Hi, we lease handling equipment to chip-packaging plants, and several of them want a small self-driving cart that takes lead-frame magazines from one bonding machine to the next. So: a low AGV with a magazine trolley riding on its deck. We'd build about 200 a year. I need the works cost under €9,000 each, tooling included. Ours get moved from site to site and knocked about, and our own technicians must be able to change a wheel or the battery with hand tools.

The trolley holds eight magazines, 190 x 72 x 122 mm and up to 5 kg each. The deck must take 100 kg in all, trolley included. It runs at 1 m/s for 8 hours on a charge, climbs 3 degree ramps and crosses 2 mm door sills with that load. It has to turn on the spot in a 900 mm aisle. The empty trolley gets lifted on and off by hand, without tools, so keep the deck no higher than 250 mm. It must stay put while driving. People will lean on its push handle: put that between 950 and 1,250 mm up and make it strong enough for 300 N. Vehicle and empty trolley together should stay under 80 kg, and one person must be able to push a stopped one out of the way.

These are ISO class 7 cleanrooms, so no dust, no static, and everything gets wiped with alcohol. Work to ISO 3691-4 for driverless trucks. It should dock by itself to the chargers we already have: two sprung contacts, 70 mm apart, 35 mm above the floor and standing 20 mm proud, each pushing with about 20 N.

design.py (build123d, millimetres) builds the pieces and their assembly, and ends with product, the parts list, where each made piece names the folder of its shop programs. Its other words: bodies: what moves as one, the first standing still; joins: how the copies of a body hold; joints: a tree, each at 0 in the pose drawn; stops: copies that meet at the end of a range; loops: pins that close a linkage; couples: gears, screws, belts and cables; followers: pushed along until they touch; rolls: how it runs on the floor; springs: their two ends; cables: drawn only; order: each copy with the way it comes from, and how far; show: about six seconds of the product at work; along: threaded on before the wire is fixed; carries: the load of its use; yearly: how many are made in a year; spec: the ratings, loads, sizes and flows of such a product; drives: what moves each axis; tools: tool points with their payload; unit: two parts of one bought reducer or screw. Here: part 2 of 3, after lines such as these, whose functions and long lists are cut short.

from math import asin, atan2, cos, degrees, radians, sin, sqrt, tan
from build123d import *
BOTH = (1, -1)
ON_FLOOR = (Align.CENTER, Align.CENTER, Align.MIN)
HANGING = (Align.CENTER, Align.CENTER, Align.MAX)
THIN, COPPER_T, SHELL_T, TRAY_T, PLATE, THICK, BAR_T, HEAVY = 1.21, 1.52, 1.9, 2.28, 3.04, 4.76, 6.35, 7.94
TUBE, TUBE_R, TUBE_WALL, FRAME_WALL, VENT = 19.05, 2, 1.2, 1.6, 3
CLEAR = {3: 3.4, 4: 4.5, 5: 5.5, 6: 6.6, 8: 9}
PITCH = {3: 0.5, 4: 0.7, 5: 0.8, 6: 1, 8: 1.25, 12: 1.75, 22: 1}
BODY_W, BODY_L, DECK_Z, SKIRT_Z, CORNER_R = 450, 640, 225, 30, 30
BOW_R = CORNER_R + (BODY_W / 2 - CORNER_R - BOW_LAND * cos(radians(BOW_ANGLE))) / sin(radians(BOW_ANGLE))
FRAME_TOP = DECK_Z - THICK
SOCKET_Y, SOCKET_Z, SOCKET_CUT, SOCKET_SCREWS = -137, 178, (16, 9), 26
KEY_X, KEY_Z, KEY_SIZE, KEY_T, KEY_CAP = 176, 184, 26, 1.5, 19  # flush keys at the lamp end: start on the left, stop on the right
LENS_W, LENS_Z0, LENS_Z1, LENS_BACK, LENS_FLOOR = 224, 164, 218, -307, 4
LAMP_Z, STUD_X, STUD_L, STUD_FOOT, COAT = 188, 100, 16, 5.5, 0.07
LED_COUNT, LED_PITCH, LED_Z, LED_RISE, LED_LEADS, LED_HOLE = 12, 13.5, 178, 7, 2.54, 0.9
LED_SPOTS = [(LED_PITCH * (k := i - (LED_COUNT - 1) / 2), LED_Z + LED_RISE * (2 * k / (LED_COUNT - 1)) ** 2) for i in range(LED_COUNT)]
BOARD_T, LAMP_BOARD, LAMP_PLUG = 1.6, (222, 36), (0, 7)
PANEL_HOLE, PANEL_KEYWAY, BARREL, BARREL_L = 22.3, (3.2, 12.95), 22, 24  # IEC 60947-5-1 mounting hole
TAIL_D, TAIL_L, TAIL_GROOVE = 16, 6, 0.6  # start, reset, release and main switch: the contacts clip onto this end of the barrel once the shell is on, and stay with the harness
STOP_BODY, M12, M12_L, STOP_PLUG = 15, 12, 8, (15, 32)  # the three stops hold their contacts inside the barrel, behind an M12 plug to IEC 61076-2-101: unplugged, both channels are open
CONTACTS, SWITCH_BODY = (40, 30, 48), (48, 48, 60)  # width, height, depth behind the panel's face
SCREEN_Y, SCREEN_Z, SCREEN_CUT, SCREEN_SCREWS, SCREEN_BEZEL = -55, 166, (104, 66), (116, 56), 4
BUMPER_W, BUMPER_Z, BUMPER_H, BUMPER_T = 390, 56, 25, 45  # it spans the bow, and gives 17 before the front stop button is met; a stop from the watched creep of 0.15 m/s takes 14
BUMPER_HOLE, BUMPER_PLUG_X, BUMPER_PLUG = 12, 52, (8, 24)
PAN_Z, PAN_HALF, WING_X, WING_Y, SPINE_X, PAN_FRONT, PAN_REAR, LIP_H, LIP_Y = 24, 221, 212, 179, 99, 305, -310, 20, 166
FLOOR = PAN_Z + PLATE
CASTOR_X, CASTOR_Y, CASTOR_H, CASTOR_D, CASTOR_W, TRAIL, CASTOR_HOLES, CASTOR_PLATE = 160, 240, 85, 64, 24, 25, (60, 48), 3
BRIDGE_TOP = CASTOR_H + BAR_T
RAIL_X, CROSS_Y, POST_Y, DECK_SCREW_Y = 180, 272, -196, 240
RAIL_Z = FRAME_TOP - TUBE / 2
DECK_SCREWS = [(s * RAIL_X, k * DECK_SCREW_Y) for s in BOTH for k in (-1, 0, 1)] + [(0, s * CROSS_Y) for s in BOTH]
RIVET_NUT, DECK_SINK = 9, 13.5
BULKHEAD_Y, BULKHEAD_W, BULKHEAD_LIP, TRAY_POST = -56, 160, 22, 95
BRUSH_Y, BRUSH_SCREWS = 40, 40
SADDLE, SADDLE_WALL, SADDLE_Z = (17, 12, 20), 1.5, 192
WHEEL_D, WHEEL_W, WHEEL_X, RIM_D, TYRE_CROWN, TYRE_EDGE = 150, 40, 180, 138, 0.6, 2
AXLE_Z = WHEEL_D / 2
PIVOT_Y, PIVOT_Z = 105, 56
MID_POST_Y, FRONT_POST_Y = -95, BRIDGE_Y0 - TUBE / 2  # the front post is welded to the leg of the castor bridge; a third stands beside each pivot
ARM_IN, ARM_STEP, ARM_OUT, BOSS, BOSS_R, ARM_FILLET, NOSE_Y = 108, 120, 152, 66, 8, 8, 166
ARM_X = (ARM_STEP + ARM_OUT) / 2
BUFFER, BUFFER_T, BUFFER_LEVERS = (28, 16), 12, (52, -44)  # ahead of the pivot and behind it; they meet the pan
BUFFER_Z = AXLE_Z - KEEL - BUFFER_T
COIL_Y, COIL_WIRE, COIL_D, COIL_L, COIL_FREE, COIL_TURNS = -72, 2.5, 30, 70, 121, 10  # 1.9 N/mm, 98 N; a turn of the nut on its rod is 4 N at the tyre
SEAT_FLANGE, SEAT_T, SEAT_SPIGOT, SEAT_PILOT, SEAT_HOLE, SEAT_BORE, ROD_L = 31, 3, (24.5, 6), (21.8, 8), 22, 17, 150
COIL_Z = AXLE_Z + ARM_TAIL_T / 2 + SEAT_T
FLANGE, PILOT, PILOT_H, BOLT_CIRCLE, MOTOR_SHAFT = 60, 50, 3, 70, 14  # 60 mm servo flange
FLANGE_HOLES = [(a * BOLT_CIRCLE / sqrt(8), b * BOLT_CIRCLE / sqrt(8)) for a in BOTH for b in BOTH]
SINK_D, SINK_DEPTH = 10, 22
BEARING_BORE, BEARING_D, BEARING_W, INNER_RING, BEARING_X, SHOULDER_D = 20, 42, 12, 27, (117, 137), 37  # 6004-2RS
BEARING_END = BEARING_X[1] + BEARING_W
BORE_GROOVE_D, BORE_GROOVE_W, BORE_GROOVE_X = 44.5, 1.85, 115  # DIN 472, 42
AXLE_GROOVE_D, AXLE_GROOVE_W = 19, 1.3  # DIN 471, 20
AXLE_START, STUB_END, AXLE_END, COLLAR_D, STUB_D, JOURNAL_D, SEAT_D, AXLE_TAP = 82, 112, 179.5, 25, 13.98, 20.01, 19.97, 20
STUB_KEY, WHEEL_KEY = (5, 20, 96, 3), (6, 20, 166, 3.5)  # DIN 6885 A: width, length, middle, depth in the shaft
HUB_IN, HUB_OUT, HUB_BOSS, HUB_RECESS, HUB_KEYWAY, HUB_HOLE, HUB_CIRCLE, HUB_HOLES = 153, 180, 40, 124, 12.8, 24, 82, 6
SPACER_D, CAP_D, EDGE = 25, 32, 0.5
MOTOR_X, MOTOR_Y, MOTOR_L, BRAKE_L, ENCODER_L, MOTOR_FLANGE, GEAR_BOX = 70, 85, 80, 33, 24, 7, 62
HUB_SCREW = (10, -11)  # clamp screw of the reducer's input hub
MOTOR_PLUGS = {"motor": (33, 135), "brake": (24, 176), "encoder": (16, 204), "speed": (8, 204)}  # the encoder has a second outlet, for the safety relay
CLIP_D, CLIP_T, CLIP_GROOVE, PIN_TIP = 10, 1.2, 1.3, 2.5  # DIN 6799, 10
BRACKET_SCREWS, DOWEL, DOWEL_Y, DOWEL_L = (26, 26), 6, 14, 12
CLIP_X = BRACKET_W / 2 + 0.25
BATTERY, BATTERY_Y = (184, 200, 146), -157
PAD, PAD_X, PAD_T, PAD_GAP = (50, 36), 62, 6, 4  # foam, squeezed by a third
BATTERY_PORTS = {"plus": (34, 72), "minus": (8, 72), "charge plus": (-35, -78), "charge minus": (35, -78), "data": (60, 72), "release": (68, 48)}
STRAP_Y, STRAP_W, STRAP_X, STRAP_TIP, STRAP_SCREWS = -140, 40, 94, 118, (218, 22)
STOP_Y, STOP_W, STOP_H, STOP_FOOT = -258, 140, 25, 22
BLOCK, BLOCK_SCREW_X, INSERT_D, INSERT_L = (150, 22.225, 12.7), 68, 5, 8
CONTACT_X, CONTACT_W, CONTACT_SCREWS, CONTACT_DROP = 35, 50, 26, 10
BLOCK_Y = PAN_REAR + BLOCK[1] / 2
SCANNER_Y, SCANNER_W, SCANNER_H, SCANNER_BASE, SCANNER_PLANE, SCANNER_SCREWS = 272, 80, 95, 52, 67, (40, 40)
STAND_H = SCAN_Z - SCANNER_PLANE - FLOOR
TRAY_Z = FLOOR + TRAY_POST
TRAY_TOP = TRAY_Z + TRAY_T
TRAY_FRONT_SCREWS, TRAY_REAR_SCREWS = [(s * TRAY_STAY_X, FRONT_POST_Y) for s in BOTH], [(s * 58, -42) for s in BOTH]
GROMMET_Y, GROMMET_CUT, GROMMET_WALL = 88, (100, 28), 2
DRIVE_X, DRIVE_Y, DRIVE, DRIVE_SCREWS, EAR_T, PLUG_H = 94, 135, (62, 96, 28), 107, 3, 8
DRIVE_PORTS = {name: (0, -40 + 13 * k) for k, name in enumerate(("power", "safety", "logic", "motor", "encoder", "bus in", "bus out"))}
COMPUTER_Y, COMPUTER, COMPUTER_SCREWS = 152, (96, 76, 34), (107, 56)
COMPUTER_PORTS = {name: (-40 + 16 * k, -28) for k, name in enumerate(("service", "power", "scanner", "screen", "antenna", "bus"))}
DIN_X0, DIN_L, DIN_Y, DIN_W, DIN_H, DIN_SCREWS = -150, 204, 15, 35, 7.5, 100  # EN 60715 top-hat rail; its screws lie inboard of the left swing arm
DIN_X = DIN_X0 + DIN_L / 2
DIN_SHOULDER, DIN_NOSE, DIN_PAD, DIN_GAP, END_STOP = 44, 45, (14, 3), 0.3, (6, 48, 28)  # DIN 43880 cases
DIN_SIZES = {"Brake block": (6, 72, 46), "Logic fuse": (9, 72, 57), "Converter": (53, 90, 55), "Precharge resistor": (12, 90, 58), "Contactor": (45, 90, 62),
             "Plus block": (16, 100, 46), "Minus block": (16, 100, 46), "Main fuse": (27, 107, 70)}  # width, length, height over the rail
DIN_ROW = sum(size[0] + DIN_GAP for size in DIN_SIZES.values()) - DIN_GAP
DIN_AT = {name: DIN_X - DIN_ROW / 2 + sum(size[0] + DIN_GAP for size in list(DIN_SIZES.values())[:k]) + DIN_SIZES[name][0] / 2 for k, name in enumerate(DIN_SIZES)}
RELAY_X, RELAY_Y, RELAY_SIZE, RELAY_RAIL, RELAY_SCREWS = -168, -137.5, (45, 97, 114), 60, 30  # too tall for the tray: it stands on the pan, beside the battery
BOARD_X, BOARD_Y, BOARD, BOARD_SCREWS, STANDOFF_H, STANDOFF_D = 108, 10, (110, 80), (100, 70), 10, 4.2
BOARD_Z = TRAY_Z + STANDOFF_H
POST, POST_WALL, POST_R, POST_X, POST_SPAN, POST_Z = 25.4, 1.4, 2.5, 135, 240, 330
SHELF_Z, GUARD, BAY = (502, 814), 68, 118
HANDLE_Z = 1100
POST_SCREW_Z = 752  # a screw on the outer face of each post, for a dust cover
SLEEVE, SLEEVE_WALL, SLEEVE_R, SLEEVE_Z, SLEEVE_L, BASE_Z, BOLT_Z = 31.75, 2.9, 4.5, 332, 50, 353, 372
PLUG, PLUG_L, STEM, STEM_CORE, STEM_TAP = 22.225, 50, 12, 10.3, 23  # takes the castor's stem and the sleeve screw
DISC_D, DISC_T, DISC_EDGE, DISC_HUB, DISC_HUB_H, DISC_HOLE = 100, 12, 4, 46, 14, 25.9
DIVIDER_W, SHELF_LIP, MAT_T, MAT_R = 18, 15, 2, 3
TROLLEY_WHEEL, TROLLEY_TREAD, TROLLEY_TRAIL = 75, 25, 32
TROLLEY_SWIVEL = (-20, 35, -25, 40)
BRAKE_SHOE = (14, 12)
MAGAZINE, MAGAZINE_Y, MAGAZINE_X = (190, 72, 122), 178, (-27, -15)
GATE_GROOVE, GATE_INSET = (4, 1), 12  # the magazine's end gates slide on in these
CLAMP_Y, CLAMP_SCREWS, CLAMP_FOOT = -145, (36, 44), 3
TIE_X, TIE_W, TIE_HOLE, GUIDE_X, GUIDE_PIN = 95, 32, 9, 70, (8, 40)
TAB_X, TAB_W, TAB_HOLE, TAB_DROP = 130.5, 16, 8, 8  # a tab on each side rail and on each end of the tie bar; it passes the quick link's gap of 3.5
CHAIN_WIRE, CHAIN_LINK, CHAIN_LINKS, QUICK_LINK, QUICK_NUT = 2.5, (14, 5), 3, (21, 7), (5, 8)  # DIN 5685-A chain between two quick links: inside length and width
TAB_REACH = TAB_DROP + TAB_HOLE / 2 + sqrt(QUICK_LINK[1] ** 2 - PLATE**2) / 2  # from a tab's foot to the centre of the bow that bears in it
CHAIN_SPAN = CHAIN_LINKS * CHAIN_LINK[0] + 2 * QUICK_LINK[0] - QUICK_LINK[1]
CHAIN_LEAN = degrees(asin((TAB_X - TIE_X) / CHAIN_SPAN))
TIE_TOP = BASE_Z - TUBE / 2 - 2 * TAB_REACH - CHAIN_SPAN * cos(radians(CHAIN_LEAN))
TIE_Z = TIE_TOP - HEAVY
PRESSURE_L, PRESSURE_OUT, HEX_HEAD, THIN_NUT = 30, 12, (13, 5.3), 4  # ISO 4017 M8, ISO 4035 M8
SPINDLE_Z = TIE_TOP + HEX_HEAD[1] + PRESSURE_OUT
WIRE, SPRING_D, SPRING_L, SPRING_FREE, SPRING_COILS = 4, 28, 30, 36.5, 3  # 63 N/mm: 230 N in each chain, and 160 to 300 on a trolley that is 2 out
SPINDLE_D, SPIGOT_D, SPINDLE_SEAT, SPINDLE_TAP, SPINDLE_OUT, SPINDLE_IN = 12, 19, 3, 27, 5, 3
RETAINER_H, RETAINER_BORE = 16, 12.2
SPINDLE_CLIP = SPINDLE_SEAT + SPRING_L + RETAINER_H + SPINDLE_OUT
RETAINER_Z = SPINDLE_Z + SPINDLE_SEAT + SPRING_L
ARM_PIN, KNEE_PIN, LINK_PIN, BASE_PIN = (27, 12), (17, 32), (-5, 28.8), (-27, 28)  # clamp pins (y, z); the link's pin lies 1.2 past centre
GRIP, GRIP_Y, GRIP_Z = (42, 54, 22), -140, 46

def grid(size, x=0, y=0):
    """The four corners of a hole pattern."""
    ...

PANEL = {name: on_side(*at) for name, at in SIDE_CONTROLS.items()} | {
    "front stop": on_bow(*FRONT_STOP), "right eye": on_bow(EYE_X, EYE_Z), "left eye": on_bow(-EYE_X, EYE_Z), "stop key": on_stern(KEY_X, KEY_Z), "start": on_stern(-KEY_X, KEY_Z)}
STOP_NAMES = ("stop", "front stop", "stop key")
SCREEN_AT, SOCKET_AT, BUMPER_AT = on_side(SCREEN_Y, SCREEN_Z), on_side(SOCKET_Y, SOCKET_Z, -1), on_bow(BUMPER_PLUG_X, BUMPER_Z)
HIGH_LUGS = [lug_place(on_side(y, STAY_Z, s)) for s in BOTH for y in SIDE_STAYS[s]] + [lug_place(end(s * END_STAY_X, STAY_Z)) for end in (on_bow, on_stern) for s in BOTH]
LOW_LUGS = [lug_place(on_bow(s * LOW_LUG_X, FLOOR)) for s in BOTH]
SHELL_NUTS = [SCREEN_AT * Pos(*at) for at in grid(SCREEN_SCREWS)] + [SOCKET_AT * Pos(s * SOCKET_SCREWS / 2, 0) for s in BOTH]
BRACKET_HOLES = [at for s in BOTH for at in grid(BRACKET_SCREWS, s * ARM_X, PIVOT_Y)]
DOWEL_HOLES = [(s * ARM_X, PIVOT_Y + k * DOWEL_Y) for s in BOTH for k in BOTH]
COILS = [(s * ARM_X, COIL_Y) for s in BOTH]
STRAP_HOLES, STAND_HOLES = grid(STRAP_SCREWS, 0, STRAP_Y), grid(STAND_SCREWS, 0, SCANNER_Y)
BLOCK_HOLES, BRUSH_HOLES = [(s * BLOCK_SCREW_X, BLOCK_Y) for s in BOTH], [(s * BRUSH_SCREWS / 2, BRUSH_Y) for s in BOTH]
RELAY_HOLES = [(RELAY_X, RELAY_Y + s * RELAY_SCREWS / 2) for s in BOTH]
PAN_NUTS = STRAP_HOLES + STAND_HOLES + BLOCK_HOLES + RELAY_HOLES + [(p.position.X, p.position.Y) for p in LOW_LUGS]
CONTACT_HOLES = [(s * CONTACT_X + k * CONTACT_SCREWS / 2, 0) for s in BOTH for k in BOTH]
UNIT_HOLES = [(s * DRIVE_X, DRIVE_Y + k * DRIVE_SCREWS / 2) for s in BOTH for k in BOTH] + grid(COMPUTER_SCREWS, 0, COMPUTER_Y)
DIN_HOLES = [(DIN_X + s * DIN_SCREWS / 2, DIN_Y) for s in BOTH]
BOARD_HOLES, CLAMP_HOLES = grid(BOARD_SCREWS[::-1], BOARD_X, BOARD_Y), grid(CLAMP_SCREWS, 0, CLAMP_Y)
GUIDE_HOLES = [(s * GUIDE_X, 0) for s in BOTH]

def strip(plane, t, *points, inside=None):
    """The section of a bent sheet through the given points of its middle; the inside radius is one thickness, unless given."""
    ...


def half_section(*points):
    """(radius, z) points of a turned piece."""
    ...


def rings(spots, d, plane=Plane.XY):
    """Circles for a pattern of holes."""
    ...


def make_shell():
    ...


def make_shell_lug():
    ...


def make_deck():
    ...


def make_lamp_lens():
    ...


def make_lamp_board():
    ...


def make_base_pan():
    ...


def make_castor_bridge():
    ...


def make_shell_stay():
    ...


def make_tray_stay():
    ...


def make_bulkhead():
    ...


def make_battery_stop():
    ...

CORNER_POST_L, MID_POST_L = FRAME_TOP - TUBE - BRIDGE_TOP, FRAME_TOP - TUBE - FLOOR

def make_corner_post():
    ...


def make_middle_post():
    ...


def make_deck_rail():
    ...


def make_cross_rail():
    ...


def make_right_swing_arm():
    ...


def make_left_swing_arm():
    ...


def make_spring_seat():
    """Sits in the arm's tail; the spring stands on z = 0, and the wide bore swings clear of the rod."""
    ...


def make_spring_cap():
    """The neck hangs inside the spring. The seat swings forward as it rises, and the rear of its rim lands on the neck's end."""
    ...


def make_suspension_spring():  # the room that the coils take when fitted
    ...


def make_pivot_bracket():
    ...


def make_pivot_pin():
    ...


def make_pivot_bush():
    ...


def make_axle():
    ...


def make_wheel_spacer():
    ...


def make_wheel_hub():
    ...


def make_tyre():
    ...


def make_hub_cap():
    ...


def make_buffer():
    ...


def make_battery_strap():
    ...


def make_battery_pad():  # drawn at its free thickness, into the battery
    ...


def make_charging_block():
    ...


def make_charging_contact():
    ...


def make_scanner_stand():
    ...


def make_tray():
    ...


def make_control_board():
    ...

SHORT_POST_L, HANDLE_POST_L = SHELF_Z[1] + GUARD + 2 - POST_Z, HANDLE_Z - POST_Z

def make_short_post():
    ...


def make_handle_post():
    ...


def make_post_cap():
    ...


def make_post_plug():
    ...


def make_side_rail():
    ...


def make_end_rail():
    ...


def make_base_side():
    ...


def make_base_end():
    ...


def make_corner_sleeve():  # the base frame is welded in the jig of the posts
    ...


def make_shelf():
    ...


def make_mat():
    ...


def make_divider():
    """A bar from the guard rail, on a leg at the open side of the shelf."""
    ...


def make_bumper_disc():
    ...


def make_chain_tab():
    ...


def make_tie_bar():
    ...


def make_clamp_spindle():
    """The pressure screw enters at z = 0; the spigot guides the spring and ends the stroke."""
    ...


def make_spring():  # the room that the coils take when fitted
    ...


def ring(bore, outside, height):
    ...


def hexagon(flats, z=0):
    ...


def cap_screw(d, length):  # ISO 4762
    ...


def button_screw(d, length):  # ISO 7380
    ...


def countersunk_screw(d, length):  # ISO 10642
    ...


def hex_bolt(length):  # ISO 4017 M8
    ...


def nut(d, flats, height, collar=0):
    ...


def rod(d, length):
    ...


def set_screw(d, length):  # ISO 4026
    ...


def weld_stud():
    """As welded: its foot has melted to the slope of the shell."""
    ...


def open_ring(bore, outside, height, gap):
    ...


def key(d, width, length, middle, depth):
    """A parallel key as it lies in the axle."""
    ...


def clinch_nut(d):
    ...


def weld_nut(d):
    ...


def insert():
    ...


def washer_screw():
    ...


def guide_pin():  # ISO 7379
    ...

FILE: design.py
def cable_saddle():
    with BuildPart() as part:
        Box(*SADDLE)
        Box(SADDLE[0] - 2 * SADDLE_WALL, SADDLE[1], SADDLE[2] - 2 * SADDLE_WALL, mode=Mode.SUBTRACT)
    return part.part


def link(length, width):
    """A closed link of these inside sizes, along z about the origin."""
    with BuildSketch(Plane.XZ.offset(-CHAIN_WIRE / 2)) as loop:
        SlotOverall(length + 2 * CHAIN_WIRE, width + 2 * CHAIN_WIRE, rotation=90)
        SlotOverall(length, width, rotation=90, mode=Mode.SUBTRACT)
    with BuildPart() as part:
        extrude(loop.sketch, CHAIN_WIRE)
        fillet(part.faces().filter_by(Axis.Y).edges(), 0.45 * CHAIN_WIRE)
    return part.part


def tie_chain():
    """Taut along z: welded links between two quick links, whose sleeve nuts are screwed shut over their gaps. Each link is sunk a little into the next"""
    ends = [(0, 0, s * (CHAIN_LINKS * CHAIN_LINK[0] + QUICK_LINK[0]) / 2) for s in BOTH]
    with BuildPart() as chain:
        with Locations(*[Pos(0, 0, (k - (CHAIN_LINKS - 1) / 2) * CHAIN_LINK[0]) * Rot(0, 0, 90 * (k + 1)) for k in range(CHAIN_LINKS)]):
            add(link(CHAIN_LINK[0] - 0.2, CHAIN_LINK[1]))
        with Locations(*ends):
            add(link(*QUICK_LINK))
        for end in ends:
            extrude(Pos(end) * Pos((QUICK_LINK[1] + CHAIN_WIRE) / 2, 0) * Rot(0, 0, 30) * hexagon(QUICK_NUT[0]), QUICK_NUT[1] / 2, both=True)
    return chain.part


# Bought units of the running gear

def reducer_housing():
    with BuildPart() as part:
        with Locations((0, 0, ARM_IN)):
            Box(GEAR_BOX, GEAR_BOX, ARM_IN - MOTOR_X + GEAR_BOX / 2, align=HANGING)
            fillet(part.edges().filter_by(Axis.Z), 4)
            Cylinder(PILOT / 2 - 0.01, PILOT_H, align=ON_FLOOR)
        with Locations(MOTOR_AT):
            Cylinder(FLANGE / 2, MOTOR_Y - GEAR_BOX / 2, align=HANGING)
            Box(GEAR_BOX, GEAR_BOX, 15, align=HANGING)
            for d, depth in ((PILOT, PILOT_H + EDGE), (28, 35), (12.1, MOTOR_Y)):
                Cylinder(d / 2, depth, align=HANGING, mode=Mode.SUBTRACT)
            with Locations(*FLANGE_HOLES):
                Cylinder(5 / 2, 12, align=HANGING, mode=Mode.SUBTRACT)
        extrude(MOTOR_AT * rings([HUB_SCREW], 8, Plane.YZ), GEAR_BOX, mode=Mode.SUBTRACT)  # way in for the key
        for spots, d, start, end in (([(0, 0)], 25.1, 45.9, STUB_END), ([(0, 0)], 56, 56, 89.1), (FLANGE_HOLES, 5, ARM_IN - 11, ARM_IN)):
            extrude(rings(spots, d, Plane.XY.offset(start)), end - start, mode=Mode.SUBTRACT)
    return part.part


def reducer_output():
    end = ARM_IN + PILOT_H
    with BuildPart() as part:
        revolve(half_section((0, 46), (12.5, 46), (12.5, 82), (22, 82), (26, 86), (26, 89), (12.5, 89), (12.5, end), (MOTOR_SHAFT / 2, end), (MOTOR_SHAFT / 2, AXLE_START - 3), (0, AXLE_START - 3)), Axis.Z)
        with Locations((0, 0, AXLE_START)):
            Box(MOTOR_SHAFT / 2 + 2.3, STUB_KEY[0], end, align=(Align.MIN, Align.CENTER, Align.MIN), mode=Mode.SUBTRACT)
    return part.part


def reducer_input():
    with BuildPart() as part:
        revolve(half_section((0, -71), (8, -71), (11, -63), (6, -63), (6, -34), (13, -34), (13, -5), (MOTOR_SHAFT / 2, -5), (MOTOR_SHAFT / 2, -31), (0, -31)), Axis.Z)
        Box(1.2, 14, 26, align=(Align.CENTER, Align.MIN, Align.MAX), mode=Mode.SUBTRACT)  # slit
        for d, start, depth in ((6, 3, 12), (CLEAR[3], 0, 3), (3, -12, 12)):
            extrude(rings([HUB_SCREW], d, Plane.YZ.offset(start)), depth, mode=Mode.SUBTRACT)
    return part.part


def motor_case(start, length, bore, plug):
    """A length of the motor's eight-sided case, with its keyed plug on the inboard side."""
    x, y = MOTOR_PLUGS[plug]
    with BuildPart() as part:
        with BuildSketch(Plane.XY.offset(start)):
            RegularPolygon(FLANGE / 2, 8, major_radius=False, rotation=22.5)
        extrude(amount=length)
        with Locations((0, 0, y - MOTOR_Y)):
            Box(14, MOTOR_X - x + 4, 14, align=(Align.CENTER, Align.MIN, Align.MIN))
        extrude(rings([(0, 0)], bore, Plane.XY.offset(start)), length - 4, mode=Mode.SUBTRACT)
    return part.part


def motor_stator():
    with BuildPart() as part:
        add(motor_case(MOTOR_FLANGE, MOTOR_L - MOTOR_FLANGE, 33, "motor"))
        with BuildSketch():
            RectangleRounded(FLANGE, FLANGE, 2)
        extrude(amount=MOTOR_FLANGE)
        Cylinder(PILOT / 2 - 0.01, PILOT_H, align=HANGING)
        extrude(rings(FLANGE_HOLES, CLEAR[5]), MOTOR_FLANGE, mode=Mode.SUBTRACT)
        Cylinder(MOTOR_SHAFT / 2 + 0.05, 2 * MOTOR_L, mode=Mode.SUBTRACT)
    return part.part


def motor_brake():
    with BuildPart() as part:
        add(motor_case(MOTOR_L, BRAKE_L, 42, "brake"))
        Hole(9 / 2)
    return part.part


def motor_rotor():
    shaft, disc, tail = MOTOR_SHAFT / 2, MOTOR_L + 12, MOTOR_L + BRAKE_L + 8
    with BuildPart() as part:
        revolve(half_section(
            (0, -30), (shaft, -30), (shaft, 18), (16, 18), (16, 62), (shaft, 62), (shaft, disc), (20, disc), (20, disc + 4), (4, disc + 4),
            (4, tail), (15, tail), (15, tail + 1), (0, tail + 1)), Axis.Z)  # shaft, magnets, brake disc, code disc
    return part.part


def castor_plate():
    with BuildPart() as part:
        with BuildSketch(Plane.XY.offset(CASTOR_H)):
            RectangleRounded(CASTOR_HOLES[0] + 16, CASTOR_HOLES[1] + 16, 6)
            with Locations(*grid(CASTOR_HOLES)):
                Circle(CLEAR[6] / 2, mode=Mode.SUBTRACT)
        extrude(amount=-CASTOR_PLATE)
        with Locations((0, 0, CASTOR_H)):
            Cylinder(24, 11, align=HANGING)
    return part.part


def fork(crown, d, width, trail, pedal=False):
    """A castor's pressed fork with its axle; the wheel trails toward -y."""
    low = d / 2 + 4
    with BuildPart() as part:
        with Locations((0, 0, crown)):
            Cylinder(24, crown - d - 5, align=HANGING)
        for s in BOTH:
            with BuildSketch(Plane.YZ.offset(s * (width / 2 + 1))):
                Polygon((17, d + 6), (-17, d + 6), (-trail - 9, low), (-trail - 7, low - 12), (-trail + 5, low - 14), (17, d - 8), align=None)
            extrude(amount=s * 2.5)
            extrude(Plane((s * (width / 2 + 3.5), -trail, d / 2), z_dir=(s, 0, 0)) * hexagon(13), 5)
        extrude(rings([(-trail, d / 2)], 8, Plane.YZ), width / 2 + 2, both=True)
        if pedal:
            extrude(strip(Plane.YZ, 2.5, (-15, crown - 4), (-50, crown - 2), (-76, crown - 15)), 14, both=True)
            with Locations((0, -trail, d - 0.3)):  # the pedal is down, and its shoe is pressed into the tread
                Box(*BRAKE_SHOE, crown - d - 3, align=ON_FLOOR)
    return part.part


def castor_wheel(d, width):
    with BuildPart() as part:
        Cylinder(d / 2, width)
        fillet(part.edges().filter_by(GeomType.CIRCLE), 5)
        for s in BOTH:
            revolve(half_section((11, s * width / 2), (d / 2 - 10, s * width / 2), (d / 2 - 12, s * (width / 2 - 4)), (13, s * (width / 2 - 4))), Axis.Z, mode=Mode.SUBTRACT)
        Hole(8.1 / 2)
    return part.part


def castor_stem():
    top = POST_Z - DECK_Z
    with BuildPart() as part:
        revolve(half_section((0, top - 17), (25, top - 17), (25, top - 12), (19, top - 8), (STEM / 2, top - 8), (STEM / 2, top + 20), (0, top + 20)), Axis.Z)
        extrude(hexagon(22, top), -8)
    return part.part


def floor_brush():
    with BuildPart() as part:
        Box(BRUSH_SCREWS + 16, 14, 3, align=HANGING)
        with GridLocations(BRUSH_SCREWS, 0, 2, 1):
            Hole(CLEAR[5] / 2)
        Box(BRUSH_SCREWS - 16, 1.5, PAN_Z, align=HANGING)
    return part.part


# Bought electrics

def plugs(spots, z, size):
    """Keyed plugs as they sit in their sockets."""
    with BuildSketch(Plane.XY.offset(z)) as sketch:
        with Locations(*spots):
            Rectangle(*size)
            with Locations((0, size[1] / 2)):
                Rectangle(3, 2)
    return sketch.sketch


def battery():
    with BuildPart() as part:
        Box(*BATTERY, align=ON_FLOOR)
        fillet(part.edges().filter_by(Axis.Z), 8)
        chamfer(part.edges().group_by(Axis.Z)[-1], 2)
        extrude(plugs(BATTERY_PORTS.values(), BATTERY[2], (16, 14)), 4)
    return part.part


def servo_drive():
    with BuildPart() as part:
        Box(*DRIVE, align=ON_FLOOR)
        Box(DRIVE[0], DRIVE_SCREWS + 11, EAR_T, align=ON_FLOOR)
        with GridLocations(0, DRIVE_SCREWS, 1, 2):
            Hole(CLEAR[4] / 2)
        extrude(plugs(DRIVE_PORTS.values(), DRIVE[2], (24, 9)), PLUG_H)
    return part.part


def computer():
    with BuildPart() as part:
        Box(*COMPUTER, align=ON_FLOOR)
        Box(COMPUTER_SCREWS[0] + 10, COMPUTER[1], EAR_T, align=ON_FLOOR)
        with Locations(*grid(COMPUTER_SCREWS)):
            Hole(CLEAR[4] / 2)
        with Locations((0, 10, COMPUTER[2])), GridLocations(9, 0, 10, 1):  # cooling fins
            Box(2, COMPUTER[1] - 24, 6, align=ON_FLOOR)
        extrude(plugs(COMPUTER_PORTS.values(), COMPUTER[2], (12, 10)), PLUG_H)
    return part.part


def mounting_rail(length, screws):
    side = [(13.5, 0), (13.5, DIN_H - 1), (DIN_W / 2, DIN_H - 1), (DIN_W / 2, DIN_H), (12.5, DIN_H), (12.5, 1)]
    with BuildPart() as part:
        with BuildSketch(Plane.YZ):
            Polygon(*side, *[(-y, z) for y, z in reversed(side)], align=None)
        extrude(amount=length / 2, both=True)
        with GridLocations(screws, 0, 2, 1):
            Hole(5.2 / 2)
    return part.part


def rail_case(width, length, height):
    """A plain case that clips over the rail."""
    grip = DIN_W / 2
    side = [(grip + 0.1, 0), (grip + 0.1, -1.05), (grip - 0.5, -1.05), (grip + 1, -3), (length / 2, -3), (length / 2, height)]
    with BuildPart() as part:
        with BuildSketch(Plane.YZ):
            Polygon(*side, *[(-y, z) for y, z in reversed(side)], align=None)
        extrude(amount=width / 2, both=True)
    return part.part


def rail_device(width, length, height, shoulder=DIN_SHOULDER, tiers=1):
    """A modular case with push-in terminals on each shoulder."""
    pad, rise = tiers * DIN_PAD[0], DIN_PAD[1]
    with BuildPart() as part:
        add(rail_case(width, length, shoulder - rise))
        with Locations((0, 0, shoulder - rise)):
            Box(width, min(DIN_NOSE, length - 2 * pad - 8), height - shoulder + rise, align=ON_FLOOR)
            with GridLocations(0, length - pad - 2, 1, 2):
                Box(width - 1, pad, rise, align=ON_FLOOR)
    return part.part


def grommet():
    with BuildPart() as part:
        for grow, start, height in ((0, 0, TRAY_T), (4, -1.5, 1.5), (4, TRAY_T, 1.5)):
            with BuildSketch(Plane.XY.offset(start)):
                SlotOverall(*[v + grow for v in GROMMET_CUT])
                SlotOverall(*[v - 2 * GROMMET_WALL for v in GROMMET_CUT], mode=Mode.SUBTRACT)
            extrude(amount=height)
    return part.part


def scanner():
    with BuildPart() as part:
        Box(SCANNER_W, SCANNER_W, SCANNER_BASE, align=ON_FLOOR)
        fillet(part.edges().filter_by(Axis.Z), 10)
        revolve(half_section((0, SCANNER_BASE), (37, SCANNER_BASE), (37, SCANNER_BASE + 4), (31, SCANNER_H - 8), (32, SCANNER_H - 8), (32, SCANNER_H - 2), (30, SCANNER_H), (0, SCANNER_H)), Axis.Z)
        extrude(rings(grid(SCANNER_SCREWS), 4), 8, mode=Mode.SUBTRACT)
        extrude(rings([(s * 12, 34) for s in BOTH], 14, Plane.XZ), SCANNER_W / 2 + PLUG_H)  # two M12 plugs
    return part.part


def panel_unit(*head, plugged=False):
    """A control on a threaded barrel for a 22 mm hole; head: its (radius, z) points outside the panel. It ends in a tail for clip-on contacts, or in an M12 plug."""
    tail, neck = TAIL_D / 2, TAIL_D / 2 - TAIL_GROOVE
    back = [(M12 / 2, -BARREL_L), (M12 / 2, -STOP_BODY), (BARREL / 2, -STOP_BODY)] if plugged else [
        (tail, -BARREL_L), (tail, TAIL_L / 2 - BARREL_L), (neck, TAIL_L / 2 - BARREL_L), (neck, TAIL_L - BARREL_L), (BARREL / 2, TAIL_L - BARREL_L)]
    with BuildPart() as part:
        revolve(half_section((0, -BARREL_L), *back, (BARREL / 2, 0), *head, (0, head[-1][1])), Axis.Z)
        Box(PANEL_KEYWAY[0] - 0.4, PANEL_KEYWAY[1] - 0.3, 1.5, align=(Align.CENTER, Align.MIN, Align.MAX))  # lug against turning
    return part.part


def flush_key(plugged=False):
    with BuildPart() as part:
        add(panel_unit((KEY_SIZE / 2 - 1, 0), (KEY_SIZE / 2 - 1, KEY_T), (KEY_CAP / 2, KEY_T), (KEY_CAP / 2 - 0.5, KEY_T + 1), plugged=plugged))
        with BuildSketch():
            RectangleRounded(KEY_SIZE, KEY_SIZE, 3)
        extrude(amount=KEY_T)
    return part.part


def stop_plug():
    """The harness's socket, screwed onto the back of a stop."""
    r, mouth = STOP_PLUG[0] / 2, M12_L - BARREL_L
    with BuildPart() as part:
        revolve(half_section((0, -BARREL_L), (M12 / 2, -BARREL_L), (M12 / 2, mouth), (r, mouth), (r, mouth - 12), (r - 1, mouth - 13), (r - 2.5, mouth - STOP_PLUG[1]), (0, mouth - STOP_PLUG[1])), Axis.Z)
    return part.part


def contact_block(width, height, depth):
    """Clips over the tail of a control's barrel; its terminals face away from the panel."""
    tail, mouth, catch = TAIL_D / 2 + 0.05, TAIL_L - BARREL_L, TAIL_L / 2 - BARREL_L + 0.05
    with BuildPart() as part:
        with BuildSketch(Plane.XY.offset(mouth)):
            RectangleRounded(width, height, 3)
        extrude(amount=-depth - mouth)
        revolve(half_section((0, -BARREL_L), (tail, -BARREL_L), (tail, catch), (tail - TAIL_GROOVE, catch), (tail + 0.5, mouth), (0, mouth)), Axis.Z, mode=Mode.SUBTRACT)
    return part.part


def mushroom():
    with BuildPart() as part:
        revolve(half_section((0, 10), (9, 10), (9, 16), (18, 17), (18, 23), (14, 27), (0, 28)), Axis.Z)
    return part.part


def switch_knob():
    with BuildPart() as part:
        with Locations((0, 0, 6)):
            Cylinder(12, 5, align=ON_FLOOR)
            Box(36, 8, 14, align=ON_FLOOR)
        revolve(half_section((0, 0), (7, 0), (7, 2), (4, 2), (4, 6), (0, 6)), Axis.Z)  # spindle with its collar
    return part.part


def main_switch():
    with BuildPart() as part:
        add(panel_unit((22, 0), (22, 4), (20, 6)))
        add(switch_knob(), mode=Mode.SUBTRACT)
    return part.part


def touch_screen():
    with BuildPart() as part:
        with BuildSketch():
            RectangleRounded(SCREEN_SCREWS[0] + 10, SCREEN_CUT[1] + 10, 4)
            with Locations(*grid(SCREEN_SCREWS)):
                Circle(CLEAR[3] / 2, mode=Mode.SUBTRACT)
        extrude(amount=SCREEN_BEZEL)
        Box(SCREEN_CUT[0] - 1, SCREEN_CUT[1] - 1, 16, align=HANGING)
        Box(20, 10, 16 + PLUG_H, align=HANGING)
        with Locations((0, 0, SCREEN_BEZEL)):
            Box(95, 54, 1, align=HANGING, mode=Mode.SUBTRACT)
    return part.part


def service_socket():
    with BuildPart() as part:
        with BuildSketch():
            SlotOverall(SOCKET_SCREWS + 9, SOCKET_CUT[1] + 3)
            with GridLocations(SOCKET_SCREWS, 0, 2, 1):
                Circle(CLEAR[3] / 2, mode=Mode.SUBTRACT)
        extrude(amount=2)
        Box(SOCKET_CUT[0] - 0.6, SOCKET_CUT[1] - 0.6, 22, align=HANGING)
        Box(12.5, 5.1, 16, mode=Mode.SUBTRACT)  # USB type A mouth
    return part.part


def bumper_strip():
    with BuildPart() as part:
        with BuildSketch(Plane.XZ):
            with Locations((BOW_R + BUMPER_T / 2, 0)):
                Rectangle(BUMPER_T, BUMPER_H)
            fillet(vertices().group_by(Axis.X)[-1], 8)
        revolve(axis=Axis.Z, revolution_arc=degrees(BUMPER_W / BOW_R))
        with Locations(Rot(0, 0, degrees(BUMPER_W / 2 / BOW_R - asin(BUMPER_PLUG_X / BOW_R))) * Pos(BOW_R + 1, 0) * Rot(0, 90, 0)):  # M8 plug
            Cylinder(BUMPER_PLUG[0] / 2, BUMPER_PLUG[1] + 1, align=HANGING)
    return part.part


def led():
    with BuildPart() as part:
        revolve(half_section((0, 0), (2.9, 0), (2.9, 1), (2.5, 1), (2.5, 6.1), (0, 6.1)), Axis.Z)
        with Locations((0, 0, 6.1)):
            Sphere(2.5)
        with GridLocations(LED_LEADS, 0, 2, 1):
            Box(0.5, 0.5, 3, align=HANGING)
    return part.part


# Bought units on the deck and the shelves

def cheeks(sketch, inside):
    """A pair of 3 mm side plates of the toggle clamp."""
    with BuildPart() as part:
        for s in BOTH:
            extrude(Plane.YZ.offset(s * inside) * sketch, 3, dir=(s, 0, 0))
    return part.part


def clamp_base():
    seat = LINK_PIN[1] - 2.5
    with BuildPart() as part:
        with BuildSketch():
            RectangleRounded(CLAMP_SCREWS[0] + 13, 66, 4)
            with Locations(*grid(CLAMP_SCREWS)):
                Circle(CLEAR[6] / 2, mode=Mode.SUBTRACT)
        extrude(amount=CLAMP_FOOT)
        with BuildSketch(Plane.YZ):
            Polygon((-33, 0), (33, 0), (33, 15), (29, 18), (2, 18), (-1, seat), (-14, seat), (-22, 33), (-30, 33), (-33, 30), align=None)
        extrude(amount=3, both=True)
        extrude(rings([ARM_PIN, BASE_PIN], 5, Plane.YZ), 6.2, both=True)
    return part.part


def clamp_arm():
    """32 deep at its root, so that it bears the clamp's 2 kN at the spindle; a retainer at its tip guides the spindle."""
    tip, low = -CLAMP_Y, RETAINER_Z - DECK_Z
    high = low + RETAINER_H
    with BuildSketch() as side:
        Polygon((21, 6), (36, 4), (tip - 17, low), (tip - 9, low), (tip - 9, high), (tip - 24, high), (42, 48), (13, 38), (11, 30), align=None)
        with Locations(ARM_PIN, KNEE_PIN):
            Circle(5.1 / 2, mode=Mode.SUBTRACT)
    with BuildPart() as part:
        add(cheeks(side.sketch, 3.2))
        with Locations((0, tip, low)):
            add(ring(RETAINER_BORE, SPRING_D, RETAINER_H))
    return part.part


def clamp_link():
    with BuildSketch() as side:
        SlotCenterPoint((Vector(BASE_PIN) + Vector(LINK_PIN)) / 2, LINK_PIN, 10)
        with Locations(BASE_PIN):
            Circle(5.1 / 2, mode=Mode.SUBTRACT)
    with BuildPart() as part:
        add(cheeks(side.sketch, 3.2))
        extrude(rings([LINK_PIN], 5, Plane.YZ), 9.4, both=True)
    return part.part


def clamp_handle():
    with BuildSketch() as side:
        Polygon((23, 26), (23, 38), (-20, 35), (GRIP_Y + 30, GRIP_Z + 4), (GRIP_Y + 30, GRIP_Z - 6), (-20, 22), align=None)
        with Locations(LINK_PIN):
            Circle(5.1 / 2, mode=Mode.SUBTRACT)
    with BuildPart() as part:
        add(cheeks(side.sketch, 6.4))
        extrude(rings([KNEE_PIN], 5, Plane.YZ), 9.4, both=True)
        with Locations((0, GRIP_Y + 10, GRIP_Z)):
            Box(18.8, GRIP[1] + 6, 4)
    return part.part


def clamp_grip():
    with BuildPart() as part:
        with Locations((0, GRIP_Y, GRIP_Z)):
            Box(*GRIP)
            fillet(part.edges(), 6)
        with Locations((0, GRIP_Y + 10, GRIP_Z)):
            Box(18.8, GRIP[1] + 6, 4, mode=Mode.SUBTRACT)
    return part.part

def magazine():
    length, width, height = MAGAZINE
    with BuildPart() as part:
        with BuildSketch(Plane.YZ):
            with Locations((0, height / 2)):
                RectangleRounded(width, height, 2)
                Rectangle(width - 10, height - 8, mode=Mode.SUBTRACT)
                with GridLocations(0, 9, 1, 13):  # slots for the lead frames
                    Rectangle(width - 5, 5, mode=Mode.SUBTRACT)
        extrude(amount=length / 2, both=True)
        with Locations(*grid((length - 2 * GATE_INSET, width - GATE_GROOVE[1]))):
            Box(*GATE_GROOVE, height, align=ON_FLOOR, mode=Mode.SUBTRACT)
    return part.part


# Places

MODULES = [Pos(0, 0, AXLE_Z) * Rot(0, 90 * s, 0) for s in BOTH]
PIVOTS = [Pos(0, PIVOT_Y, PIVOT_Z) * Rot(0, 90 * s, 0) for s in BOTH]
MOTOR_AT = Pos(0, MOTOR_Y, MOTOR_X) * Rot(-90, 0, 0)
CASTORS = grid((2 * CASTOR_X, 2 * CASTOR_Y))
POSTS = grid((2 * POST_X, 2 * POST_SPAN))
SWIVELS = [Pos(x, y, DECK_Z) * Rot(0, 0, angle) for (x, y), angle in zip(POSTS, TROLLEY_SWIVEL)]
CLAMP_AT = Pos(0, CLAMP_Y, DECK_Z)
BOARD_AT = Pos(BOARD_X, BOARD_Y, BOARD_Z) * Rot(0, 0, -90)
DIN_TOP, RELAY_AT = Pos(0, DIN_Y, TRAY_TOP + DIN_H), Pos(RELAY_X, RELAY_Y, FLOOR + DIN_H) * Rot(0, 0, 90)
LAMP_AT = Plane((0, LENS_BACK, LAMP_Z), x_dir=(-1, 0, 0), z_dir=(0, 1, 0)).location
OVER, ALONG_X, ALONG_Y, FACE_REAR, FACE_FRONT = Rot(180, 0, 0), Rot(0, 0, 90) * Rot(-90, 0, 0), Rot(-90, 0, 0), Rot(90, 0, 0), Rot(-90, 0, 0)
STUD_Y = BOW_R - BODY_L / 2 - sqrt((BOW_R - SHELL_T) ** 2 - STUD_X**2)
CHAINS = [Rot(0, 0, 90 - 90 * s) * Pos(TIE_X, 0, TIE_TOP + TAB_REACH) * Rot(0, CHAIN_LEAN, 0) * Pos(0, 0, CHAIN_SPAN / 2) for s in BOTH]
OUTWARD = [Rot(0, 0, 180 * (x < 0)) for x, _ in POSTS]
POST_FACES = [Pos(x, y, POST_SCREW_Z) * turn * Pos(POST / 2, 0) * Rot(0, 90, 0) for (x, y), turn in zip(POSTS, OUTWARD)]
SHELF_RAIL_Z = [z - TUBE / 2 for z in SHELF_Z]
GUARD_RAIL_Z = [z + GUARD for z in SHELF_RAIL_Z]
END_STOPS = [middle * Pos(s * ((row + END_STOP[0]) / 2 + DIN_GAP), 0) for middle, row in ((DIN_TOP * Pos(DIN_X, 0), DIN_ROW), (RELAY_AT, RELAY_SIZE[0])) for s in BOTH]
SADDLE_X = RAIL_X - TUBE / 2 - SADDLE[0] / 2
SADDLES = [(SADDLE_X, POST_Y)] + [(s * SADDLE_X, y) for s in BOTH for y in (MID_POST_Y, PIVOT_Y)]


def at(spots, z, turn=Rot()):
    return [Pos(x, y, z) * turn for x, y in spots]


def placed(piece, places):
    return [place * piece for place in places]


def in_modules(piece, *places, axes=MODULES):
    return [axis * place * piece for axis in axes for place in places or [Pos()]]


if __name__ == "__main__":
    assembly = Compound(children=[
        Pos(0, 0, PAN_Z) * make_base_pan(),  # Base pan-1
        *placed(make_castor_bridge(), [Pos(x, y, CASTOR_H) * Rot(0, 0, 180 * (y < 0)) for x, y in CASTORS]),  # Castor bridge
        Pos(0, BULKHEAD_Y, FLOOR) * make_bulkhead(),  # Bulkhead-1
        Pos(0, STOP_Y, FLOOR) * make_battery_stop(),  # Battery stop-1
        *placed(make_corner_post(), at([(s * RAIL_X, POST_Y) for s in BOTH], BRIDGE_TOP + CORNER_POST_L / 2)),  # Corner post
        *placed(make_middle_post(), at([(s * RAIL_X, y) for s in BOTH for y in (MID_POST_Y, PIVOT_Y, FRONT_POST_Y)], FLOOR + MID_POST_L / 2)),  # Middle post
        *placed(make_deck_rail(), at([(s * RAIL_X, 0) for s in BOTH], RAIL_Z, FACE_REAR)),  # Deck rail
        *placed(make_cross_rail(), at([(0, s * CROSS_Y) for s in BOTH], RAIL_Z, Rot(0, 0, 90) * FACE_REAR)),  # Cross rail
        *placed(ring(6, RIVET_NUT, 12), at(DECK_SCREWS, FRAME_TOP - 12)),  # Rivet nut
        *placed(weld_nut(5), at(PAN_NUTS, PAN_Z, OVER) + at(BRUSH_HOLES, FLOOR) + at(TRAY_REAR_SCREWS, TRAY_Z - PLATE, OVER)),  # Weld nut
        *placed(weld_nut(8), at(COILS, FLOOR)),  # Rod nut
        *placed(make_shell_stay(), HIGH_LUGS),  # Shell stay
        *placed(make_tray_stay(), [Pos(x, y, TRAY_Z) * Rot(0, 0, 180 * (x > 0)) for x, y in TRAY_FRONT_SCREWS]),  # Tray stay
        *placed(cable_saddle(), at(SADDLES, SADDLE_Z)),  # Cable saddle

        MODULES[0] * make_right_swing_arm(),  # Right swing arm-1
        MODULES[1] * make_left_swing_arm(),  # Left swing arm-1
        *in_modules(make_pivot_bush(), Pos(0, 0, ARM_STEP), Pos(0, 0, ARM_OUT) * OVER, axes=PIVOTS),  # Pivot bush
        *placed(make_pivot_bracket(), [Pos(s * ARM_X, PIVOT_Y, FLOOR) * Rot(0, 0, 90 - 90 * s) for s in BOTH]),  # Pivot bracket
        *placed(rod(DOWEL, DOWEL_L), at(DOWEL_HOLES, PAN_Z - 1)),  # Dowel
        *placed(button_screw(8, 16), at(BRACKET_HOLES, PAN_Z, OVER)),  # Bracket screw with thread lock
        *in_modules(make_pivot_pin(), Pos(0, 0, ARM_X), axes=PIVOTS),  # Pivot pin
        *in_modules(open_ring(CLIP_D, 2 * CLIP_D, CLIP_T, 8.4), *[Pos(0, 0, ARM_X + s * (CLIP_X + CLIP_GROOVE / 2) - CLIP_T / 2) * Rot(0, 0, 90) for s in BOTH], axes=PIVOTS),  # E-clip
        *in_modules(make_axle()),  # Axle
        *in_modules(ring(BEARING_BORE, INNER_RING, BEARING_W), *[Pos(0, 0, x) for x in BEARING_X]),  # Bearing inner ring
        *in_modules(ring(INNER_RING + 0.1, BEARING_D, BEARING_W), *[Pos(0, 0, x) for x in BEARING_X]),  # Bearing outer ring
        *in_modules(open_ring(AXLE_GROOVE_D, 22.6, 1.2, 4), Pos(0, 0, BEARING_X[0] - 1.25)),  # Axle circlip
        *in_modules(open_ring(36.5, BORE_GROOVE_D, 1.75, 9), Pos(0, 0, BORE_GROOVE_X + 0.05)),  # Bore circlip
        *in_modules(key(MOTOR_SHAFT, *STUB_KEY)),  # Reducer key
        *in_modules(key(BEARING_BORE, *WHEEL_KEY)),  # Wheel key
        *in_modules(reducer_housing()),  # Reducer housing
        *in_modules(reducer_output()),  # Reducer output
        *in_modules(reducer_input(), MOTOR_AT),  # Reducer input
        *in_modules(cap_screw(3, 10), MOTOR_AT * Pos(3, *HUB_SCREW) * Rot(0, 90, 0)),  # Hub clamp screw
        *in_modules(cap_screw(5, 30), *at(FLANGE_HOLES, ARM_OUT - SINK_DEPTH)),  # Reducer screw
        *in_modules(motor_stator(), MOTOR_AT),  # Motor stator
        *in_modules(motor_rotor(), MOTOR_AT),  # Motor rotor
        *in_modules(motor_brake(), MOTOR_AT),  # Motor brake
        *in_modules(motor_case(MOTOR_L + BRAKE_L, ENCODER_L, 40, "speed"), MOTOR_AT),  # Motor encoder
        *in_modules(cap_screw(5, 16), *[MOTOR_AT * p for p in at(FLANGE_HOLES, MOTOR_FLANGE)]),  # Motor screw
        *in_modules(make_wheel_spacer(), Pos(0, 0, BEARING_END)),  # Wheel spacer
        *in_modules(make_wheel_hub()),  # Wheel hub
        *in_modules(make_tyre(), Pos(0, 0, WHEEL_X)),  # Tyre
        *in_modules(make_hub_cap(), Pos(0, 0, HUB_OUT)),  # Hub cap
        *in_modules(cap_screw(8, 20), Pos(0, 0, HUB_OUT + THICK)),  # Wheel screw with thread lock
        *placed(make_buffer(), at([(s * ARM_X, PIVOT_Y + lever) for s in BOTH for lever in BUFFER_LEVERS], BUFFER_Z)),  # Buffer
        *placed(hex_bolt(ROD_L), at(COILS, PAN_Z, OVER)),  # Spring rod with thread lock
        *placed(make_spring_seat(), at(COILS, COIL_Z)),  # Spring seat
        *placed(make_suspension_spring(), at(COILS, COIL_Z)),  # Suspension spring
        *placed(make_spring_cap(), at(COILS, COIL_Z + COIL_L, OVER)),  # Spring cap
        *placed(nut(8, HEX_HEAD[0], 6.8, 2.4), at(COILS, COIL_Z + COIL_L + SEAT_T)),  # Spring nut

        *placed(castor_plate(), at(CASTORS, 0)),  # Castor plate
        *placed(fork(CASTOR_H - 11.1, CASTOR_D, CASTOR_W, TRAIL), at(CASTORS, 0)),  # Castor fork
        *placed(castor_wheel(CASTOR_D, CASTOR_W), [Pos(x, y - TRAIL, CASTOR_D / 2) * Rot(0, 90, 0) for x, y in CASTORS]),  # Castor wheel
        *placed(cap_screw(6, 10), [p for c in CASTORS for p in at(grid(CASTOR_HOLES, *c), CASTOR_H - CASTOR_PLATE, OVER)]),  # Screw M6 with thread lock
        Pos(0, BRUSH_Y, PAN_Z) * floor_brush(),  # Floor brush-1

        Pos(0, BATTERY_Y, FLOOR) * battery(),  # Battery-1
        *placed(make_battery_pad(), at([(s * PAD_X, STRAP_Y) for s in BOTH], FLOOR + BATTERY[2] + PAD_GAP - PAD_T)),  # Battery pad
        Pos(0, STRAP_Y, FLOOR) * make_battery_strap(),  # Battery strap-1
        Pos(0, BLOCK_Y, FLOOR) * make_charging_block(),  # Charging block-1
        *placed(insert(), at([(x, BLOCK_Y + y) for x, y in CONTACT_HOLES], FLOOR + BLOCK[2])),  # Block insert
        *placed(cap_screw(5, 20), at(BLOCK_HOLES, FLOOR + BLOCK[2])),  # Block screw
        *placed(make_charging_contact(), at([(s * CONTACT_X, BLOCK_Y) for s in BOTH], FLOOR + BLOCK[2])),  # Charging contact
        Pos(0, SCANNER_Y, FLOOR) * make_scanner_stand(),  # Scanner stand-1
        Pos(0, SCANNER_Y, FLOOR + STAND_H) * scanner(),  # Laser scanner-1

        Pos(0, 0, TRAY_Z) * make_tray(),  # Tray-1
        *placed(clinch_nut(4), at(UNIT_HOLES + DIN_HOLES, TRAY_Z, OVER)),  # Clinch nut
        *placed(ring(3, STANDOFF_D, STANDOFF_H), at(BOARD_HOLES, TRAY_Z)),  # Standoff
        Pos(0, GROMMET_Y, TRAY_Z) * grommet(),  # Grommet-1
        *placed(servo_drive(), at([(s * DRIVE_X, DRIVE_Y) for s in BOTH], TRAY_TOP)),  # Servo drive
        Pos(0, COMPUTER_Y, TRAY_TOP) * computer(),  # Computer-1
        BOARD_AT * make_control_board(),  # Control board-1
        Pos(DIN_X, DIN_Y, TRAY_TOP) * mounting_rail(DIN_L, DIN_SCREWS),  # Mounting rail-1
        DIN_TOP * Pos(DIN_AT["Brake block"], 0) * rail_device(*DIN_SIZES["Brake block"]),  # Brake block-1
        DIN_TOP * Pos(DIN_AT["Logic fuse"], 0) * rail_device(*DIN_SIZES["Logic fuse"]),  # Logic fuse-1
        DIN_TOP * Pos(DIN_AT["Converter"], 0) * rail_device(*DIN_SIZES["Converter"]),  # Converter-1
        DIN_TOP * Pos(DIN_AT["Precharge resistor"], 0) * rail_device(*DIN_SIZES["Precharge resistor"]),  # Precharge resistor-1
        DIN_TOP * Pos(DIN_AT["Contactor"], 0) * rail_device(*DIN_SIZES["Contactor"]),  # Contactor-1
        DIN_TOP * Pos(DIN_AT["Plus block"], 0) * rail_device(*DIN_SIZES["Plus block"]),  # Plus block-1
        DIN_TOP * Pos(DIN_AT["Minus block"], 0) * rail_device(*DIN_SIZES["Minus block"]),  # Minus block-1
        DIN_TOP * Pos(DIN_AT["Main fuse"], 0) * rail_device(*DIN_SIZES["Main fuse"]),  # Main fuse-1
        RELAY_AT * Pos(0, 0, -DIN_H) * mounting_rail(RELAY_RAIL, RELAY_SCREWS),  # Relay rail-1
        RELAY_AT * rail_device(*RELAY_SIZE, shoulder=RELAY_SIZE[2], tiers=2),  # Safety relay-1
        *placed(rail_case(*END_STOP), END_STOPS),  # End stop
        *placed(button_screw(5, 10), at(TRAY_FRONT_SCREWS + TRAY_REAR_SCREWS, TRAY_TOP) + at(STRAP_HOLES, FLOOR + SHELL_T) + at(STAND_HOLES, FLOOR + PLATE)
                + at(BRUSH_HOLES, PAN_Z - 3, OVER) + at(RELAY_HOLES, FLOOR + 1)),  # Screw M5 with thread lock
        *placed(button_screw(4, 8), at(UNIT_HOLES, TRAY_TOP + EAR_T) + at(DIN_HOLES, TRAY_TOP + 1) + at(grid(SCANNER_SCREWS, 0, SCANNER_Y), FLOOR + STAND_H - PLATE, OVER)
                + at([(x, BLOCK_Y + y) for x, y in CONTACT_HOLES], FLOOR + BLOCK[2] + COPPER_T)),  # Screw M4
        *placed(button_screw(3, 6), at(BOARD_HOLES, BOARD_Z + BOARD_T) + [p * Pos(0, 0, 2) for p in SHELL_NUTS[4:]]),  # Screw M3

        Pos() * make_shell(),  # Shell-1
        *placed(make_shell_lug(), [p * Pos(0, 0, PLATE) * OVER for p in HIGH_LUGS] + LOW_LUGS),  # Shell lug
        *placed(washer_screw(), [p * Pos(0, 0, PLATE) for p in HIGH_LUGS + LOW_LUGS]),  # Shell screw with thread lock
        *placed(weld_stud(), [Pos(s * STUD_X, STUD_Y, LAMP_Z) * FACE_FRONT * Rot(0, 0, 90 - 90 * s) for s in BOTH]),  # Weld stud
        Pos() * make_lamp_lens(),  # Lamp lens-1
        LAMP_AT * make_lamp_board(),  # Lamp board-1
        *placed(led(), [Pos(x, LENS_BACK, z) * FACE_REAR for x, z in LED_SPOTS]),  # LED
        *placed(nut(4, 7, 3.2, 1.8), at([(s * STUD_X, LENS_BACK + BOARD_T) for s in BOTH], LAMP_Z, FACE_FRONT)),  # Lamp nut
        *placed(panel_unit((20, 0), (20, 2), (14, 3), (13, 10), plugged=True), [PANEL["stop"], PANEL["front stop"]]),  # Stop button
        *placed(mushroom(), [PANEL["stop"], PANEL["front stop"]]),  # Stop button head
        PANEL["switch"] * main_switch(),  # Main switch-1
        PANEL["switch"] * switch_knob(),  # Main switch knob-1
        PANEL["reset"] * panel_unit((14, 0), (13, 3), (10, 3), (10, 4.5)),  # Reset button-1
        PANEL["release"] * panel_unit((17, 0), (16, 12), (13, 12), (13, 3), (10, 3), (10, 4.5)),  # Brake release button-1
        PANEL["start"] * flush_key(),  # Start button-1
        PANEL["stop key"] * flush_key(plugged=True),  # Stop key-1
        *placed(stop_plug(), [PANEL[name] for name in STOP_NAMES]),  # Stop plug
        *placed(contact_block(*CONTACTS), [PANEL["reset"], PANEL["start"]]),  # Button contacts
        PANEL["release"] * contact_block(*CONTACTS),  # Release contacts-1
        PANEL["switch"] * contact_block(*SWITCH_BODY),  # Main switch body-1
        PANEL["antenna"] * panel_unit((23, 0), (23, 8), (19, 13), (10, 15)),  # Antenna-1
        *placed(panel_unit((13.5, 0), (13, 2.5), (9, 2.5), (9, 1.5)), [PANEL["right eye"], PANEL["left eye"]]),  # Obstacle sensor
        *placed(nut(BARREL, 26, 4), [p * Pos(0, 0, -SHELL_T - 4.03) for p in PANEL.values()]),  # Panel nut
        SCREEN_AT * touch_screen(),  # Touch screen-1
        *placed(button_screw(3, 8), [p * Pos(0, 0, SCREEN_BEZEL) for p in SHELL_NUTS[:4]]),  # Screen screw
        *placed(clinch_nut(3), [p * Pos(0, 0, -SHELL_T) * OVER for p in SHELL_NUTS]),  # Shell nut
        SOCKET_AT * service_socket(),  # Service socket-1
        Pos(0, BODY_L / 2 - BOW_R, BUMPER_Z) * Rot(0, 0, 90 - degrees(BUMPER_W / BOW_R) / 2) * bumper_strip(),  # Bumper strip-1
        Pos(0, 0, FRAME_TOP) * make_deck(),  # Deck-1
        *placed(weld_nut(6), at(CLAMP_HOLES, FRAME_TOP, OVER)),  # Deck nut
        *placed(countersunk_screw(6, 16), at(DECK_SCREWS, DECK_Z - 0.03)),  # Deck screw with thread lock

        CLAMP_AT * clamp_base(),  # Clamp base-1
        CLAMP_AT * clamp_arm(),  # Clamp arm-1
        CLAMP_AT * clamp_link(),  # Clamp link-1
        CLAMP_AT * clamp_handle(),  # Clamp handle-1
        CLAMP_AT * clamp_grip(),  # Clamp grip-1
        *placed(cap_screw(6, 14), at(CLAMP_HOLES, DECK_Z + CLAMP_FOOT)),  # Clamp screw with thread lock
        Pos(0, 0, SPINDLE_Z) * make_clamp_spindle(),  # Clamp spindle-1
        Pos(0, 0, SPINDLE_Z - PRESSURE_OUT) * OVER * hex_bolt(PRESSURE_L),  # Pressure screw-1
        Pos(0, 0, SPINDLE_Z - THIN_NUT) * nut(8, HEX_HEAD[0], THIN_NUT),  # Lock nut-1
        Pos(0, 0, SPINDLE_Z + SPINDLE_SEAT) * make_spring(),  # Spring-1
        Pos(0, 0, SPINDLE_Z + SPINDLE_CLIP) * open_ring(CLIP_D, 2 * CLIP_D, CLIP_T, 8.4),  # Spindle clip-1
        Pos(0, 0, TIE_Z) * make_tie_bar(),  # Tie bar-1
        *placed(guide_pin(), at(GUIDE_HOLES, DECK_Z)),  # Guide pin with thread lock
        *placed(tie_chain(), CHAINS),  # Chain

        *placed(make_short_post(), [Pos(x, y, POST_Z) * turn for (x, y), turn in zip(POSTS, OUTWARD) if y > 0]),  # Short post
        *placed(make_handle_post(), [Pos(x, y, POST_Z) * turn for (x, y), turn in zip(POSTS, OUTWARD) if y < 0]),  # Handle post
        *placed(ring(6, RIVET_NUT, 12), [face * Pos(0, 0, -12) for face in POST_FACES]),  # Post nut
        *placed(cap_screw(6, 10), POST_FACES),  # Post screw with thread lock
        *placed(make_post_cap(), at(POSTS[0::2], POST_Z + SHORT_POST_L) + at(POSTS[1::2], HANDLE_Z)),  # Post cap
        *placed(make_post_plug(), at(POSTS, POST_Z)),  # Post plug
        *placed(make_side_rail(), [Pos(s * POST_X, 0, z) * ALONG_Y for z in SHELF_RAIL_Z for s in BOTH] + [Pos(-POST_X, 0, z) * ALONG_Y for z in GUARD_RAIL_Z]),  # Side rail
        *placed(make_end_rail(), [Pos(0, s * POST_SPAN, z) * ALONG_X for z in SHELF_RAIL_Z + GUARD_RAIL_Z for s in BOTH] + [Pos(0, -POST_SPAN, HANDLE_Z - TUBE) * ALONG_X]),  # End rail
        *placed(make_shelf(), [Pos(0, 0, z - MAT_T) for z in SHELF_Z]),  # Shelf
        *placed(make_mat(), [Pos(0, 0, z - MAT_T) for z in SHELF_Z]),  # Mat
        *placed(make_divider(), [Pos(0, k * BAY + THICK / 2, z) * FACE_REAR for z in SHELF_Z for k in (-1, 0, 1)]),  # Divider
        *placed(make_bumper_disc(), at(POSTS, SLEEVE_Z + SLEEVE_L)),  # Bumper disc
        *placed(set_screw(5, 10), [Pos(x, y + POST / 2 + 10, SLEEVE_Z + SLEEVE_L + DISC_HUB_H / 2) * FACE_FRONT for x, y in POSTS]),  # Set screw
        *placed(make_corner_sleeve(), at(POSTS, SLEEVE_Z)),  # Corner sleeve
        *placed(make_base_side(), at([(s * POST_X, 0) for s in BOTH], BASE_Z, ALONG_Y)),  # Base side
        *placed(make_base_end(), at([(0, s * POST_SPAN) for s in BOTH], BASE_Z, ALONG_X)),  # Base end
        *placed(make_chain_tab(), at([(s * TAB_X, 0) for s in BOTH], BASE_Z - TUBE / 2 - TAB_DROP, Plane.YZ.location)),  # Chain tab
        *placed(make_chain_tab(), at([(s * TIE_X, 0) for s in BOTH], TIE_TOP + TAB_DROP, OVER * Plane.YZ.location)),  # Chain tab
        *placed(button_screw(6, 40), [Pos(x * (1 + SLEEVE / 2 / POST_X), y, BOLT_Z) * Rot(0, 90 * x / POST_X, 0) for x, y in POSTS]),  # Sleeve screw
        *placed(nut(6, 10, 5.2, 1.8), [Pos(x * (1 - SLEEVE / 2 / POST_X), y, BOLT_Z) * Rot(0, -90 * x / POST_X, 0) for x, y in POSTS]),  # Sleeve nut
        *placed(castor_stem(), SWIVELS[0::2]),  # Trolley castor stem
        *placed(castor_stem(), SWIVELS[1::2]),  # Brake castor stem
        *placed(fork(POST_Z - DECK_Z - 17.1, TROLLEY_WHEEL, TROLLEY_TREAD, TROLLEY_TRAIL), SWIVELS[0::2]),  # Trolley castor fork
        *placed(fork(POST_Z - DECK_Z - 17.1, TROLLEY_WHEEL, TROLLEY_TREAD, TROLLEY_TRAIL, pedal=True), SWIVELS[1::2]),  # Brake castor fork
        *placed(castor_wheel(TROLLEY_WHEEL, TROLLEY_TREAD), [p * Pos(0, -TROLLEY_TRAIL, TROLLEY_WHEEL / 2) * Rot(0, 90, 0) for p in SWIVELS[0::2]]),  # Trolley castor wheel
        *placed(castor_wheel(TROLLEY_WHEEL, TROLLEY_TREAD), [p * Pos(0, -TROLLEY_TRAIL, TROLLEY_WHEEL / 2) * Rot(0, 90, 0) for p in SWIVELS[1::2]]),  # Brake castor wheel
        *placed(magazine(), [Pos(x, MAGAZINE_Y, z) for x, z in zip(MAGAZINE_X, SHELF_Z)]),  # Magazine
    ])


# The product

def made(name, material, finish, **more):
    return {name: {"folder": name.lower().replace(" ", "_"), "material": material, "finish": finish, **more}}


def unit(bought, finish, grams, material="steel", **more):
    return {"bought": bought, "finish": finish, "material": material, "grams": grams, **more}


def thread(d, start, end, male=False, pitch=None):
    return {"male": male, "d": d, "pitch": pitch or PITCH[d], "from": list(start), "to": list(end)}


def copies(name, first, last=None):
    """copies("Axle", 2) is Axle-1 and Axle-2; copies("Dowel", 3, 4) is Dowel-3 and Dowel-4."""
    return [f"{name}-{k}" for k in (range(first, last + 1) if last else range(1, first + 1))]


STEEL, STAINLESS, ALUMINIUM, ACETAL = "mild steel S235", "stainless steel 304", "aluminium 6061-T6", "acetal (POM)"
GREY, WHITE, POLISHED, ZINC = "dark grey paint", "#eeeee8 paint", "stainless steel", "zinc steel"
MOTOR = "brushless servo motor 24 V 200 W, 0.64 N m, 3000 rpm, 60 mm flange, with 1.3 N m spring brake and SIL 2 encoder with two outlets: 2500 lines, and 1024 lines at 24 V"
REDUCER = "right-angle planetary reducer 20:1, size 60, hollow keyed output, sealed"
